Hand-over after Tuesday's visit to a thin-film coating company.

They need a fluid feedthrough for a CF40 port. It takes cooling water to a sputter source inside a vacuum chamber and brings it back. One port per chamber is free. They and two sister firms would take about 400 a year.

**What it fits**
- A CF40 port to ISO 3669: flange 69.9 mm across and 12.7 mm thick, six M6 bolts on a 58.7 mm circle, copper gasket 48.15 x 37 x 2 mm. The port tube behind it has a 34.8 mm bore.
- 1/4 in (6.35 mm) twin-ferrule fitting bodies, 7/16-20 thread, on both lines outside and on the supply inside. These three ends should arrive ready to connect. The return inside goes into their own connector for plain 6.35 mm tube.
- Inside, the ends must lie 85 to 115 mm from the sealing face, where a spanner reaches them. Outside, they may stand at most 75 mm beyond the flange, so that the hoses have room before a frame rail.

**Duty**
- The source gives off 1,200 W. The water may warm by 10 K and lose 0.2 bar through our two lines together.
- Treated water, low in chloride, at up to 10 bar. Factor of four on yield.
- Hoses pull sideways with up to 20 N at an outer end, pipework with 15 N at an inner end. Factor of two on yield.
- Chamber at 1e-10 mbar, baked at 450 °C with the lines drained.
- Hoses come off twice a year. A spoilt outside connection must be renewable on site, at least twice.
- They check every closed flange joint with helium.

A water leak cost them a week last spring. They want as few places as possible where water can enter the chamber.

**Cost**
Factory cost under 120 euros, fittings included.

**Our side**
We have sheet work, milling, tube bending, turning, furnace brazing, TIG welding, a wash line and a leak detector. Outside firms supply castings, forgings, ceramics, plating, springs and catalogue hardware.

**Design reasoning**

**What the water, the hoses and the bake ask for**

1. **Flow.** Carrying 1,200 W at a 10 K rise takes 1,200 / (4,186 x 10) = 0.029 kg/s, or 1.7 l/min. I size for 2 l/min, which warms by 8.6 K.

2. **Loads.** I rate the lines at 10 bar, so the tube wall sees 11 bar against vacuum. That proves small. The side pulls of 20 N and 15 N on long, thin tubes decide the wall. Air presses on the sealed circle with 0.101 x π/4 x 41.9² = 140 N, little for six M6 bolts.

3. **Materials.** A 450 °C bake rules out rubber and plastic, so every seal is metal. Treated water lets me use 304 for flange and tubes, and the cost aim favours it over 316.

**Getting two lines through one wall**

4. **Two parallel tubes, each unbroken from end to end.** A tube inside a tube needs only one hole, but the lines must be parted again inside the chamber, which adds water joints there. Short stubs screwed into the flange put joints at the wall. A through tube has none: its wall holds the water, and the weld to the flange only keeps out air.

5. **Tube centres 17.0 mm apart.** The fitting nut is 14.29 mm across flats, so 14.29 / cos 30° = 16.5 mm across corners. Below 16.5 mm, two nuts side by side would foul as they turn. Above 34.8 - 16.5 = 18.3 mm, nuts on both tubes would not pass the port tube. At 17.0 mm the corners clear each other by 0.5 mm and the port bore by 0.65 mm a side.

6. **Ends at 101.6 mm inside and 63.5 mm outside.** Renewing a fitting means cutting off about 12 mm of tube with its ferrules. Three cuts leave 27.5 mm outside. The nut's back sits 13.7 mm from the tube end, which leaves 13.8 mm for it to draw back, and it needs 7.9 mm to leave the body's thread. One cut inside leaves 89.6 mm, still within reach.

**A wall thick enough for the pull, thin enough for the flow**

7. **Tube 6.35 mm outside, 0.9 mm wall, 4.55 mm bore, 177.8 mm long.** Its section modulus is 18.5 mm³.
   - Outer end: the lever runs to the weld, 63.5 + 11.5 = 75 mm. 20 x 75 / 18.5 = 81 MPa.
   - Inner end: 15 x 102.8 / 18.5 = 83 MPa.
   - Annealed 304 yields at about 205 MPa when cold, so the factor is 2.5. A 0.5 mm wall has 12.5 mm³ and a factor of only 1.7.
   - Water runs at 2.05 m/s and loses about 0.06 bar in each tube, entry and exit included. A 1.65 mm wall would lose about 0.18 bar in each by friction alone, too much for the pair.
   - Pressure: 1.1 x 6.35 / (2 x 0.9) = 3.9 MPa.

**Welding a thin tube into a thick plate**

8. **Weld on the vacuum side only.** A weld on the air side would leave the 0.05 mm gap round the tube open to the chamber, where residue from washing would give off gas slowly. Welding both sides would trap that gas and keep helium from the weld's root. With one weld, the gap vents to the air.

9. **A trench round each hole.** Left plain, the plate would draw off the heat, and the tube would melt first. A trench 1.0 mm wide and 1.4 mm deep leaves a lip 0.88 mm thick below its 0.15 mm chamfer, close to the tube's 0.9 mm, so both melt together without filler. The holes are reamed to 6.45 mm, which takes a tube at its upper limit of 6.43 mm.

**The seal and its helium check**

10. **Sealing profile to the standard.** The recess is 48.3 mm across. The knife edge stands on 41.9 mm, 0.65 mm under the face, where a bench cannot nick it. Its outer flank falls away at 20° and pushes the copper against the recess wall. The fillet at the foot of that wall ends 1.1 mm under the face. Half the gasket reaches 1.0 mm, so it stays clear.

11. **Two radial slots, 1.0 mm wide and 2.0 mm deep.** They lead helium from the rim to the gasket's edge; the recess is at most 1.6 mm deep there. They lie in line with the tubes, midway between bolts, so they miss the bolt holes.

**The three ready ends**

12. **Bought nuts and ferrules in 316.** A fitting's grip and seal depend on one maker's matched set, and 1,200 sets a year would not repay making them. Silver plating in the nut's thread stops galling without grease, which the chamber could not bear. The fourth end stays plain.

**Making 400 a year**

- **Flange:** turned from 304 bar in two chuckings. A forging or casting would need the same cuts and tooling besides. The second chucking cuts face, recess, floor and knife edge, the knife last, so they run true to each other. One milling set-up, zeroed on the recess, makes the holes, trenches and slots. Trenches and slots are one cutter wide.
- **Tube:** sawn from annealed, seamless drawn tube, then faced and chamfered 0.15 mm at both ends. The outside stays as drawn, because the ferrules seal on it.
- **Bought:** three nuts, three front ferrules and three back ferrules, cleaned for vacuum.

**Putting it together**

1. Wash, rinse and dry all pieces.
2. Shield the knife edge, push both tubes through the flange and set their projections in a fixture.
3. Purge the bores with argon and TIG weld round each tube on the vacuum side. Test the welds and the whole plate with helium.
4. Clean the weldment and the fittings for vacuum. On three ends slide on the nut, collar first, then the back ferrule, then the front ferrule, noses outward.
5. Swage the ferrules in a clean, dry presetting body, 1.25 turns past finger tight. Undo the nut.
6. Cap the knife edge and tube ends, and bag.

**Check against the brief**

| Target | Verdict |
|---|---|
| CF40 port, bolts, gasket | Met: 69.9 x 12.7 mm, six 6.7 mm holes on 58.7 mm |
| Passes 34.8 mm bore | Met: 33.5 mm, even with nuts on both tubes |
| Three ends ready, one plain | Met: nuts and swaged ferrules on both outer ends and the inner supply, plain 6.35 mm tube on the return |
| Inner ends 85 to 115 mm | Met: 101.6 mm |
| Outside within 75 mm | Met: 63.5 mm |
| 1,200 W within 10 K | Met: 8.6 K at 2 l/min |
| Loss under 0.2 bar | About 0.12 bar by calculation; to be tested |
| 10 bar, factor four | Met in the tube, about 50 at 10 bar; fittings to be tested |
| Side pulls, factor two | Met in the cold tube, 2.5; missed if hoses or pipework pull this hard during a bake, about 1.4; welds and fittings to be tested |
| 1e-10 mbar | To be tested |
| 450 °C bake | All metal; tightness after a bake to be tested |
| Two renewals outside | Met: three |
| Hoses off twice a year | Both outer nuts undo; tightness after repeated remaking to be tested |
| Helium check of the joint | Met: two slots |
| Few water leak points | Met: none at the wall; one fitting inside, plus the customer's connector |
| Under 120 euros | Not costed; quotes and shop times must be added up before release; served by 304, stock bar and tube, and bought fittings |

**What stays open or needs care**

- The supply fitting seals water inside the vacuum. The brief asks for a joint that can be undone there, but the hazard stays open: before release, a made-up fitting must be baked and tested with helium, and the customer asked to test each one before water goes in.
- The tubes are no handles. About 50 N at an outer end or 37 N at an inner one bends them for good. At 450 °C the steel yields at about 115 MPa, so neither hoses nor pipework should pull on them during a bake. Before release, the customer must agree to take the hoses off for every bake and to give the pipework a support of its own in the chamber. Fittings need a second spanner on the body, to spare the weld.
- Only 2.7 mm separates facing flats of two nuts, so a spanner must come from the outer side.
- The torch has 10.65 mm between the tubes. The first weldment must prove the access.
- Inclusions in rolled bar run through the flange's thickness, so the helium test covers the plate as well as the welds.
- The side pulls still miss their factor of two during a bake. The model has neither the removal of the hoses nor the pipework's own support: the customer has yet to agree to both, and the support's place has to be worked out so that it leaves at most 10 N on an inner end.

design.py (build123d, millimetres) builds the pieces and their assembly, and ends with product, the parts list, where each made piece names the folder of its shop programs. Its other words: bodies: what moves as one, the first standing still; joins: how the copies of a body hold; joints: a tree, each at 0 in the pose drawn; stops: copies that meet at the end of a range; order: each copy with the way it comes from, and how far; show: about six seconds of the product at work; stands: false if it is held, hung or bolted down; mounted: what a wall, door or bench holds; set: formed after fitting; part_of: the larger machine; yearly: how many are made in a year; spec: the ratings, loads, sizes and flows of such a product.

FILE: design.py
"""Dual tube fluid feedthrough on a CF40 flange, with twin-ferrule compression fittings."""
from math import radians, tan

from build123d import *


# Flange: fixed CF40 (2.75 in) to ISO 3669, for a CF40 copper gasket and six M6 or 1/4 in bolts
FLANGE_D = 69.9
FLANGE_T = 12.7
RIM_CHAMFER = 0.7
RIM_GROOVE_W = 0.5
RIM_GROOVE_DEPTH = 0.3
RECESS_D = 48.3
FLOOR_DEPTH = 1.2  # from the standard
KNIFE_D = 41.9
KNIFE_DEPTH = 0.65  # from the standard
KNIFE_ANGLE = 20  # of the outer flank, to the face; from the standard
KNIFE_RADIUS = 0.05  # on the tip, whose flanks stand square to each other
ROOT_FILLET = 0.5  # at the foot of the wall and inside the knife, left by the cutters
BOLT_COUNT = 6
BOLT_CIRCLE = 58.7
BOLT_START = 180 / BOLT_COUNT  # tubes and leak-check slots lie midway between two bolts
BOLT_HOLE_D = 6.7
BOLT_CHAMFER = 0.3
LEAK_SLOT_W = 1.0  # the smallest end mill
LEAK_SLOT_DEPTH = 2.0
TUBE_SPACING = 17.0
TUBE_HOLE_D = 6.45  # reamed; the gap vents to the air side
TUBE_HOLE_CHAMFER = 0.15
TRENCH_D = 10.2  # weld relief round each tube, drawn as machined, without the bead that covers it
TRENCH_W = 1.0  # leaves a lip as thick as the tube's wall, so that both melt together
TRENCH_DEPTH = 1.4  # under the floor

# Tube: 1/4 in, annealed, ASTM A269, outside within 0.08; its ends fit 1/4 in compression fittings
TUBE_D = 6.35
TUBE_WALL = 0.9  # the stock wall nearest to 0.035 in
TUBE_CHAMFER = 0.15
AIR_LENGTH = 63.5
VACUUM_LENGTH = 101.6

# Nut, bought: 9/16 in hexagon, 7/16-20 UNF, for the body of a 1/4 in twin-ferrule fitting
NUT_AF = 14.29
NUT_L = 12.7
NUT_BEVEL_ANGLE = 30
COLLAR_D = 13.8
COLLAR_L = 3.0
COLLAR_FILLET = 0.5
THREAD_D = 11.11
THREAD_PITCH = 1.27
NUT_MOUTH_D = 11.8
THREAD_L = 8.5  # the fitting body enters 6.3 finger tight and 7.9 made up
CORE_D = 9.9
NUT_HOLE_D = 6.5
NUT_HOLE_CHAMFER = 0.2
NUT_WALL = 2.4  # behind the drive shoulder, at the tube hole
DRIVE_ANGLE = 20  # of the back ferrule's back and the nut's shoulder, to the face

# Ferrules, bought, drawn as swaged; the front one's cone seats in the mouth of a 1/4 in fitting body
FERRULE_BORE = 6.45  # as sold
SWAGED_BORE = 6.3  # of both noses, which bite into the tube
TUBE_TIP = 4.8  # bare tube beyond the front ferrule
FRONT_D = 9.4
FRONT_L = 4.8
FRONT_LAND = 0.4
FRONT_NOSE_D = 6.7
FRONT_GRIP_L = 1.5
MOUTH_D = 8.2  # 45 degree cone that cams the back ferrule's nose inward
FERRULE_GAP = 0.3
BACK_D = 9.3
BACK_RIM_L = 1.3  # with its coned back
BACK_NOSE_D = 7.7
BACK_END_D = 6.8  # flat land at each end
BACK_GRIP_L = 0.7

NUT_SETBACKS = (38.0, 24.5, 35.0)
NUT_TURNS = (-5, -15, 0)


def rise(run, angle):
    return run * tan(radians(angle))


RECESS_DEPTH = KNIFE_DEPTH + rise((RECESS_D - KNIFE_D) / 2, KNIFE_ANGLE)
TUBE_L = VACUUM_LENGTH + FLANGE_T + AIR_LENGTH
TUBE_BORE = TUBE_D - 2 * TUBE_WALL
NUT_CORNER_D = NUT_AF + 2.5  # just outside the hexagon's corners
NUT_BEVEL = rise((NUT_CORNER_D - COLLAR_D) / 2, NUT_BEVEL_ANGLE)
BACK_CONE_L = rise((BACK_D - BACK_END_D) / 2, DRIVE_ANGLE)
BACK_NOSE_CHAMFER = (BACK_NOSE_D - BACK_END_D) / 2
BACK_L = BACK_RIM_L + FERRULE_GAP + (MOUTH_D - BACK_END_D) / 2


def recess_section():
    """Half section of the gasket recess with its knife edge: x is the radius, y the depth."""
    knife_foot = KNIFE_D / 2 - rise(FLOOR_DEPTH - KNIFE_DEPTH, KNIFE_ANGLE)
    with BuildSketch() as section:
        Polygon((0, 0), (RECESS_D / 2, 0), (RECESS_D / 2, RECESS_DEPTH), (KNIFE_D / 2, KNIFE_DEPTH),
                (knife_foot, FLOOR_DEPTH), (0, FLOOR_DEPTH), align=None)
        foot, tip, root = [v for v in section.vertices().sort_by(Axis.X) if v.X > 0 and v.Y > 0]
        fillet([foot, root], ROOT_FILLET)
        fillet(section.vertices().sort_by_distance(tip)[0], KNIFE_RADIUS)
    return section.sketch


def make_flange():
    """Sealing face on z = 0, air face on z = FLANGE_T, tube holes on the x axis."""
    with BuildPart() as flange:
        with BuildSketch():
            Circle(FLANGE_D / 2)
        extrude(amount=FLANGE_T)
        chamfer(flange.edges().filter_by(GeomType.CIRCLE), RIM_CHAMFER)
        # Gasket recess with the knife edge, and the groove round the rim
        with BuildSketch(Plane.XZ):
            add(recess_section())
            with Locations((FLANGE_D / 2, FLANGE_T / 2)):
                Rectangle(2 * RIM_GROOVE_DEPTH, RIM_GROOVE_W)
        revolve(axis=Axis.Z, mode=Mode.SUBTRACT)
        # Weld trenches and tube holes
        with BuildSketch(Plane.XY.offset(FLOOR_DEPTH)), PolarLocations(TUBE_SPACING / 2, 2):
            Circle(TRENCH_D / 2)
            Circle(TRENCH_D / 2 - TRENCH_W, mode=Mode.SUBTRACT)
        extrude(amount=TRENCH_DEPTH, mode=Mode.SUBTRACT)
        with PolarLocations(TUBE_SPACING / 2, 2):
            Hole(TUBE_HOLE_D / 2)
        chamfer(flange.edges(Select.LAST).filter_by(GeomType.CIRCLE), TUBE_HOLE_CHAMFER)
        # Bolt holes
        with PolarLocations(BOLT_CIRCLE / 2, BOLT_COUNT, BOLT_START):
            Hole(BOLT_HOLE_D / 2)
        chamfer(flange.edges(Select.LAST).filter_by(GeomType.CIRCLE), BOLT_CHAMFER)
        # Leak-check slots, from the recess wall out through the rim
        with BuildSketch(), PolarLocations((RECESS_D + FLANGE_D) / 4, 2):
            SlotCenterToCenter((FLANGE_D - RECESS_D) / 2, LEAK_SLOT_W)
        extrude(amount=LEAK_SLOT_DEPTH, mode=Mode.SUBTRACT)
    return flange.part


def make_tube():
    with BuildPart() as tube:
        with BuildSketch():
            Circle(TUBE_D / 2)
            Circle(TUBE_BORE / 2, mode=Mode.SUBTRACT)
        extrude(amount=TUBE_L)
        chamfer(tube.edges().filter_by(GeomType.CIRCLE), TUBE_CHAMFER)
    return tube.part


def make_nut():
    """Back of the collar on z = 0, thread opening toward +z."""
    with BuildPart() as nut:
        with BuildSketch():
            RegularPolygon(NUT_AF / 2, 6, major_radius=False)
        extrude(amount=NUT_L)
        # Collar, and the bevels at both ends of the hexagon
        with BuildSketch(Plane.XZ) as outline:
            Polygon((0, 0), (COLLAR_D / 2, 0), (COLLAR_D / 2, COLLAR_L), (NUT_CORNER_D / 2, COLLAR_L + NUT_BEVEL),
                    (NUT_CORNER_D / 2, NUT_L - NUT_BEVEL), (COLLAR_D / 2, NUT_L), (0, NUT_L), align=None)
            fillet(outline.vertices().group_by(Axis.Y)[0].sort_by(Axis.X)[-1], COLLAR_FILLET)
        revolve(axis=Axis.Z, mode=Mode.INTERSECT)
        # Thread, plain bore and drive shoulder, then the tube hole
        with Locations((0, 0, NUT_L)):
            CounterSinkHole(THREAD_D / 2, NUT_MOUTH_D / 2, THREAD_L, counter_sink_angle=90)
        with BuildSketch(Plane.XZ):
            shoulder = NUT_WALL + rise((CORE_D - NUT_HOLE_D) / 2, DRIVE_ANGLE)
            Polygon((NUT_HOLE_D / 2, NUT_WALL), (CORE_D / 2, shoulder), (CORE_D / 2, NUT_L), (NUT_HOLE_D / 2, NUT_L), align=None)
        revolve(axis=Axis.Z, mode=Mode.SUBTRACT)
        with Locations(-Plane.XY):
            CounterSinkHole(NUT_HOLE_D / 2, NUT_HOLE_D / 2 + NUT_HOLE_CHAMFER, counter_sink_angle=90)
    return nut.part


def make_front_ferrule():
    """Mouth on z = 0, nose toward +z."""
    with BuildPart() as ferrule:
        with BuildSketch(Plane.XZ):
            Polygon((0, 0), (FRONT_D / 2, 0), (FRONT_D / 2, FRONT_LAND), (FRONT_NOSE_D / 2, FRONT_L), (0, FRONT_L), align=None)
        revolve(axis=Axis.Z)
        with Locations(-Plane.XY):
            CounterSinkHole(FERRULE_BORE / 2, MOUTH_D / 2, FRONT_L - FRONT_GRIP_L, counter_sink_angle=90)
        Hole(SWAGED_BORE / 2)
    return ferrule.part


def make_back_ferrule():
    """Back on z = 0, nose toward +z."""
    with BuildPart() as ferrule:
        with BuildSketch(Plane.XZ):
            Polygon((0, 0), (BACK_END_D / 2, 0), (BACK_D / 2, BACK_CONE_L), (BACK_D / 2, BACK_RIM_L),
                    (BACK_NOSE_D / 2, BACK_RIM_L), (BACK_NOSE_D / 2, BACK_L), (0, BACK_L), align=None)
        revolve(axis=Axis.Z)
        chamfer(ferrule.edges().group_by(Axis.Z)[-1], BACK_NOSE_CHAMFER)
        Hole(FERRULE_BORE / 2, BACK_L - BACK_GRIP_L)
        Hole(SWAGED_BORE / 2)
    return ferrule.part


# The axis runs along x. The sealing face is at x = 0 and looks to -x, into the chamber.
AXIS_Z = FLANGE_D / 2
UPPER_Z, LOWER_Z = AXIS_Z + TUBE_SPACING / 2, AXIS_Z - TUBE_SPACING / 2
AIR_X, VACUUM_X = FLANGE_T + AIR_LENGTH, -VACUUM_LENGTH
FRONT_SETBACK = TUBE_TIP + FRONT_L
BACK_SETBACK = FRONT_SETBACK + FERRULE_GAP + BACK_RIM_L
NUT_HOME = BACK_SETBACK + NUT_WALL + rise((BACK_END_D - NUT_HOLE_D) / 2, DRIVE_ANGLE)  # shoulder on the back ferrule
# Ends with a fitting: name, tube, x, z, outward way, free length of tube. The lower vacuum end is bare.
ENDS = [("upper air nut", "Tube-1", AIR_X, UPPER_Z, 1, AIR_LENGTH),
        ("lower air nut", "Tube-2", AIR_X, LOWER_Z, 1, AIR_LENGTH),
        ("vacuum nut", "Tube-1", VACUUM_X, UPPER_Z, -1, VACUUM_LENGTH + FLOOR_DEPTH)]

if __name__ == "__main__":
    flange, tube, nut = make_flange(), make_tube(), make_nut()
    front_ferrule, back_ferrule = make_front_ferrule(), make_back_ferrule()
    tips = [Location((x, 0, z), (0, 90 * way, 0)) for _, _, x, z, way, _ in ENDS]
    assembly = Compound(children=[
        Location((0, 0, AXIS_Z), (0, 90, 0)) * flange,  # Flange-1
        *[Location((VACUUM_X, 0, z), (0, 90, 0)) * tube for z in (UPPER_Z, LOWER_Z)],  # Tube
        *[tip * Pos(Z=-back) * Rot(Z=turn) * nut for tip, back, turn in zip(tips, NUT_SETBACKS, NUT_TURNS)],  # Nut
        *[tip * Pos(Z=-BACK_SETBACK) * back_ferrule for tip in tips],  # Back ferrule
        *[tip * Pos(Z=-FRONT_SETBACK) * front_ferrule for tip in tips],  # Front ferrule
    ])

RATED_BAR = 10
MAKE_UP_TURNS = 1.25  # past finger tight
bodies, joints, stops, swages, fitting_steps = {}, [], [], [], []
slide_back, finger_tight, make_up = {}, {}, {}
for i, ((name, on_tube, x, z, way, length), setback) in enumerate(zip(ENDS, NUT_SETBACKS), 1):
    fitting = [f"Nut-{i}", f"Back ferrule-{i}", f"Front ferrule-{i}"]
    at_flange, at_ferrule = setback - length, setback - NUT_HOME
    bodies[name] = fitting[:1]
    # Undone, nothing holds the nut; in service it is screwed on the user's fitting body and thread friction holds it
    joints.append({"name": name, "type": "turn-slide", "on": "weldment", "moves": name, "at": [x - way * setback, 0, z],
                   "axis": [way, 0, 0], "range": [at_flange, at_ferrule], "holds_by": "hand"})
    stops += [{"joint": f"{name}.slide", "at": at_flange, "between": [fitting[0], "Flange-1"]},
              {"joint": f"{name}.slide", "at": at_ferrule, "between": fitting[:2]}]
    swages += [[ferrule, on_tube, "crimp"] for ferrule in fitting[1:]]
    fitting_steps += [{"put": [copy], "from": [way, 0, 0], "travel": setback + 5} for copy in fitting]
    slide_back[f"{name}.slide"] = at_flange
    finger_tight[f"{name}.slide"] = at_ferrule - MAKE_UP_TURNS * THREAD_PITCH
    make_up |= {f"{name}.slide": at_ferrule, f"{name}.turn": 360 * MAKE_UP_TURNS}

product = {
    "name": "CF40 dual tube fluid feedthrough",
    "yearly": 400,
    "part_of": "vacuum chamber",
    "stands": False,
    "mounted": ["Flange-1"],
    "pieces": {
        "Flange": {"folder": "flange", "material": "stainless steel 304", "finish": "stainless steel"},
        "Tube": {"folder": "tube", "material": "stainless steel 304", "finish": "stainless steel"},
        # Nut and ferrules are one maker's matched set, washed with the weldment before they go on
        "Nut": {"bought": "twin-ferrule fitting nut 1/4 in, 7/16-20, 316, silver-plated thread, cleaned for vacuum",
                "material": "stainless steel 316", "finish": "stainless steel", "inside": "silver", "grams": 9,
                "threads": [{"male": False, "d": THREAD_D, "pitch": THREAD_PITCH, "from": [0, 0, NUT_L], "to": [0, 0, NUT_L - THREAD_L]}]},
        "Back ferrule": {"bought": "twin-ferrule fitting back ferrule 1/4 in, 316, case-hardened, cleaned for vacuum",
                         "material": "stainless steel 316", "finish": "stainless steel", "grams": 0.4, "set": True},
        "Front ferrule": {"bought": "twin-ferrule fitting front ferrule 1/4 in, 316, cleaned for vacuum",
                          "material": "stainless steel 316", "finish": "stainless steel", "grams": 0.7, "set": True},
    },
    "bodies": {"weldment": ["Flange-1", "Tube-1", "Tube-2"], **bodies},
    # The welds are TIG without filler, all round each lip, on the vacuum side only, with the bores purged with argon.
    # A fixture sets both projections and shields the knife edge; each weld is helium tested before the fittings go on.
    # "crimp": each pair of ferrules is swaged at once, by its nut in a clean, dry presetting body
    "joins": [["Tube-1", "Flange-1", "weld"], ["Tube-2", "Flange-1", "weld"], *swages],
    "joints": joints,
    "stops": stops,
    "order": [{"put": ["Flange-1"]},
              {"put": ["Tube-1", "Tube-2"], "from": [-1, 0, 0], "travel": AIR_X + 5},
              *fitting_steps],
    "show": [{"move": slide_back, "seconds": 1.5},
             {"move": finger_tight, "seconds": 2},
             {"move": make_up, "seconds": 2.5}],
    "spec": {
        "size": [TUBE_L, FLANGE_D, FLANGE_D],
        "grams": 410,
        "mates": [["Flange-1", "CF40 flange", [0, 0, AXIS_Z], [-1, 0, 0]],
                  *[[copy, "tube 6.35", [x, 0, z], [way, 0, 0]]
                    for copy, z in (("Tube-1", UPPER_Z), ("Tube-2", LOWER_Z)) for x, way in ((AIR_X, 1), (VACUUM_X, -1))],
                  *[[f"Nut-{i}", "7/16-20"] for i in (1, 2, 3)]],
        "vacuum": ["Flange-1", "Tube-1", "Tube-2", "Nut-3", "Back ferrule-3", "Front ferrule-3"],
        "mbar": 1e-10,
        "bake_c": 450,  # with empty tubes
        "range_c": [-200, 450],  # of the metal seal; the tubes have no jacket and are not for cryogens
        "wetted": ["Tube-1", "Tube-2", "Front ferrule-1", "Front ferrule-2", "Front ferrule-3"],
        "meets": ["water"],
        "bar": RATED_BAR,
        "flows": [{"of": "water", "bar": RATED_BAR, "in": [AIR_X - 1, 0, UPPER_Z], "out": [VACUUM_X + 1, 0, UPPER_Z], "bore": 4.5},
                  {"of": "water", "bar": RATED_BAR, "in": [VACUUM_X + 1, 0, LOWER_Z], "out": [AIR_X - 1, 0, LOWER_Z], "bore": 4.5}],
        "loads": [{"in": "Tube-1", "bar": RATED_BAR}, {"in": "Tube-2", "bar": RATED_BAR}],
    },
}
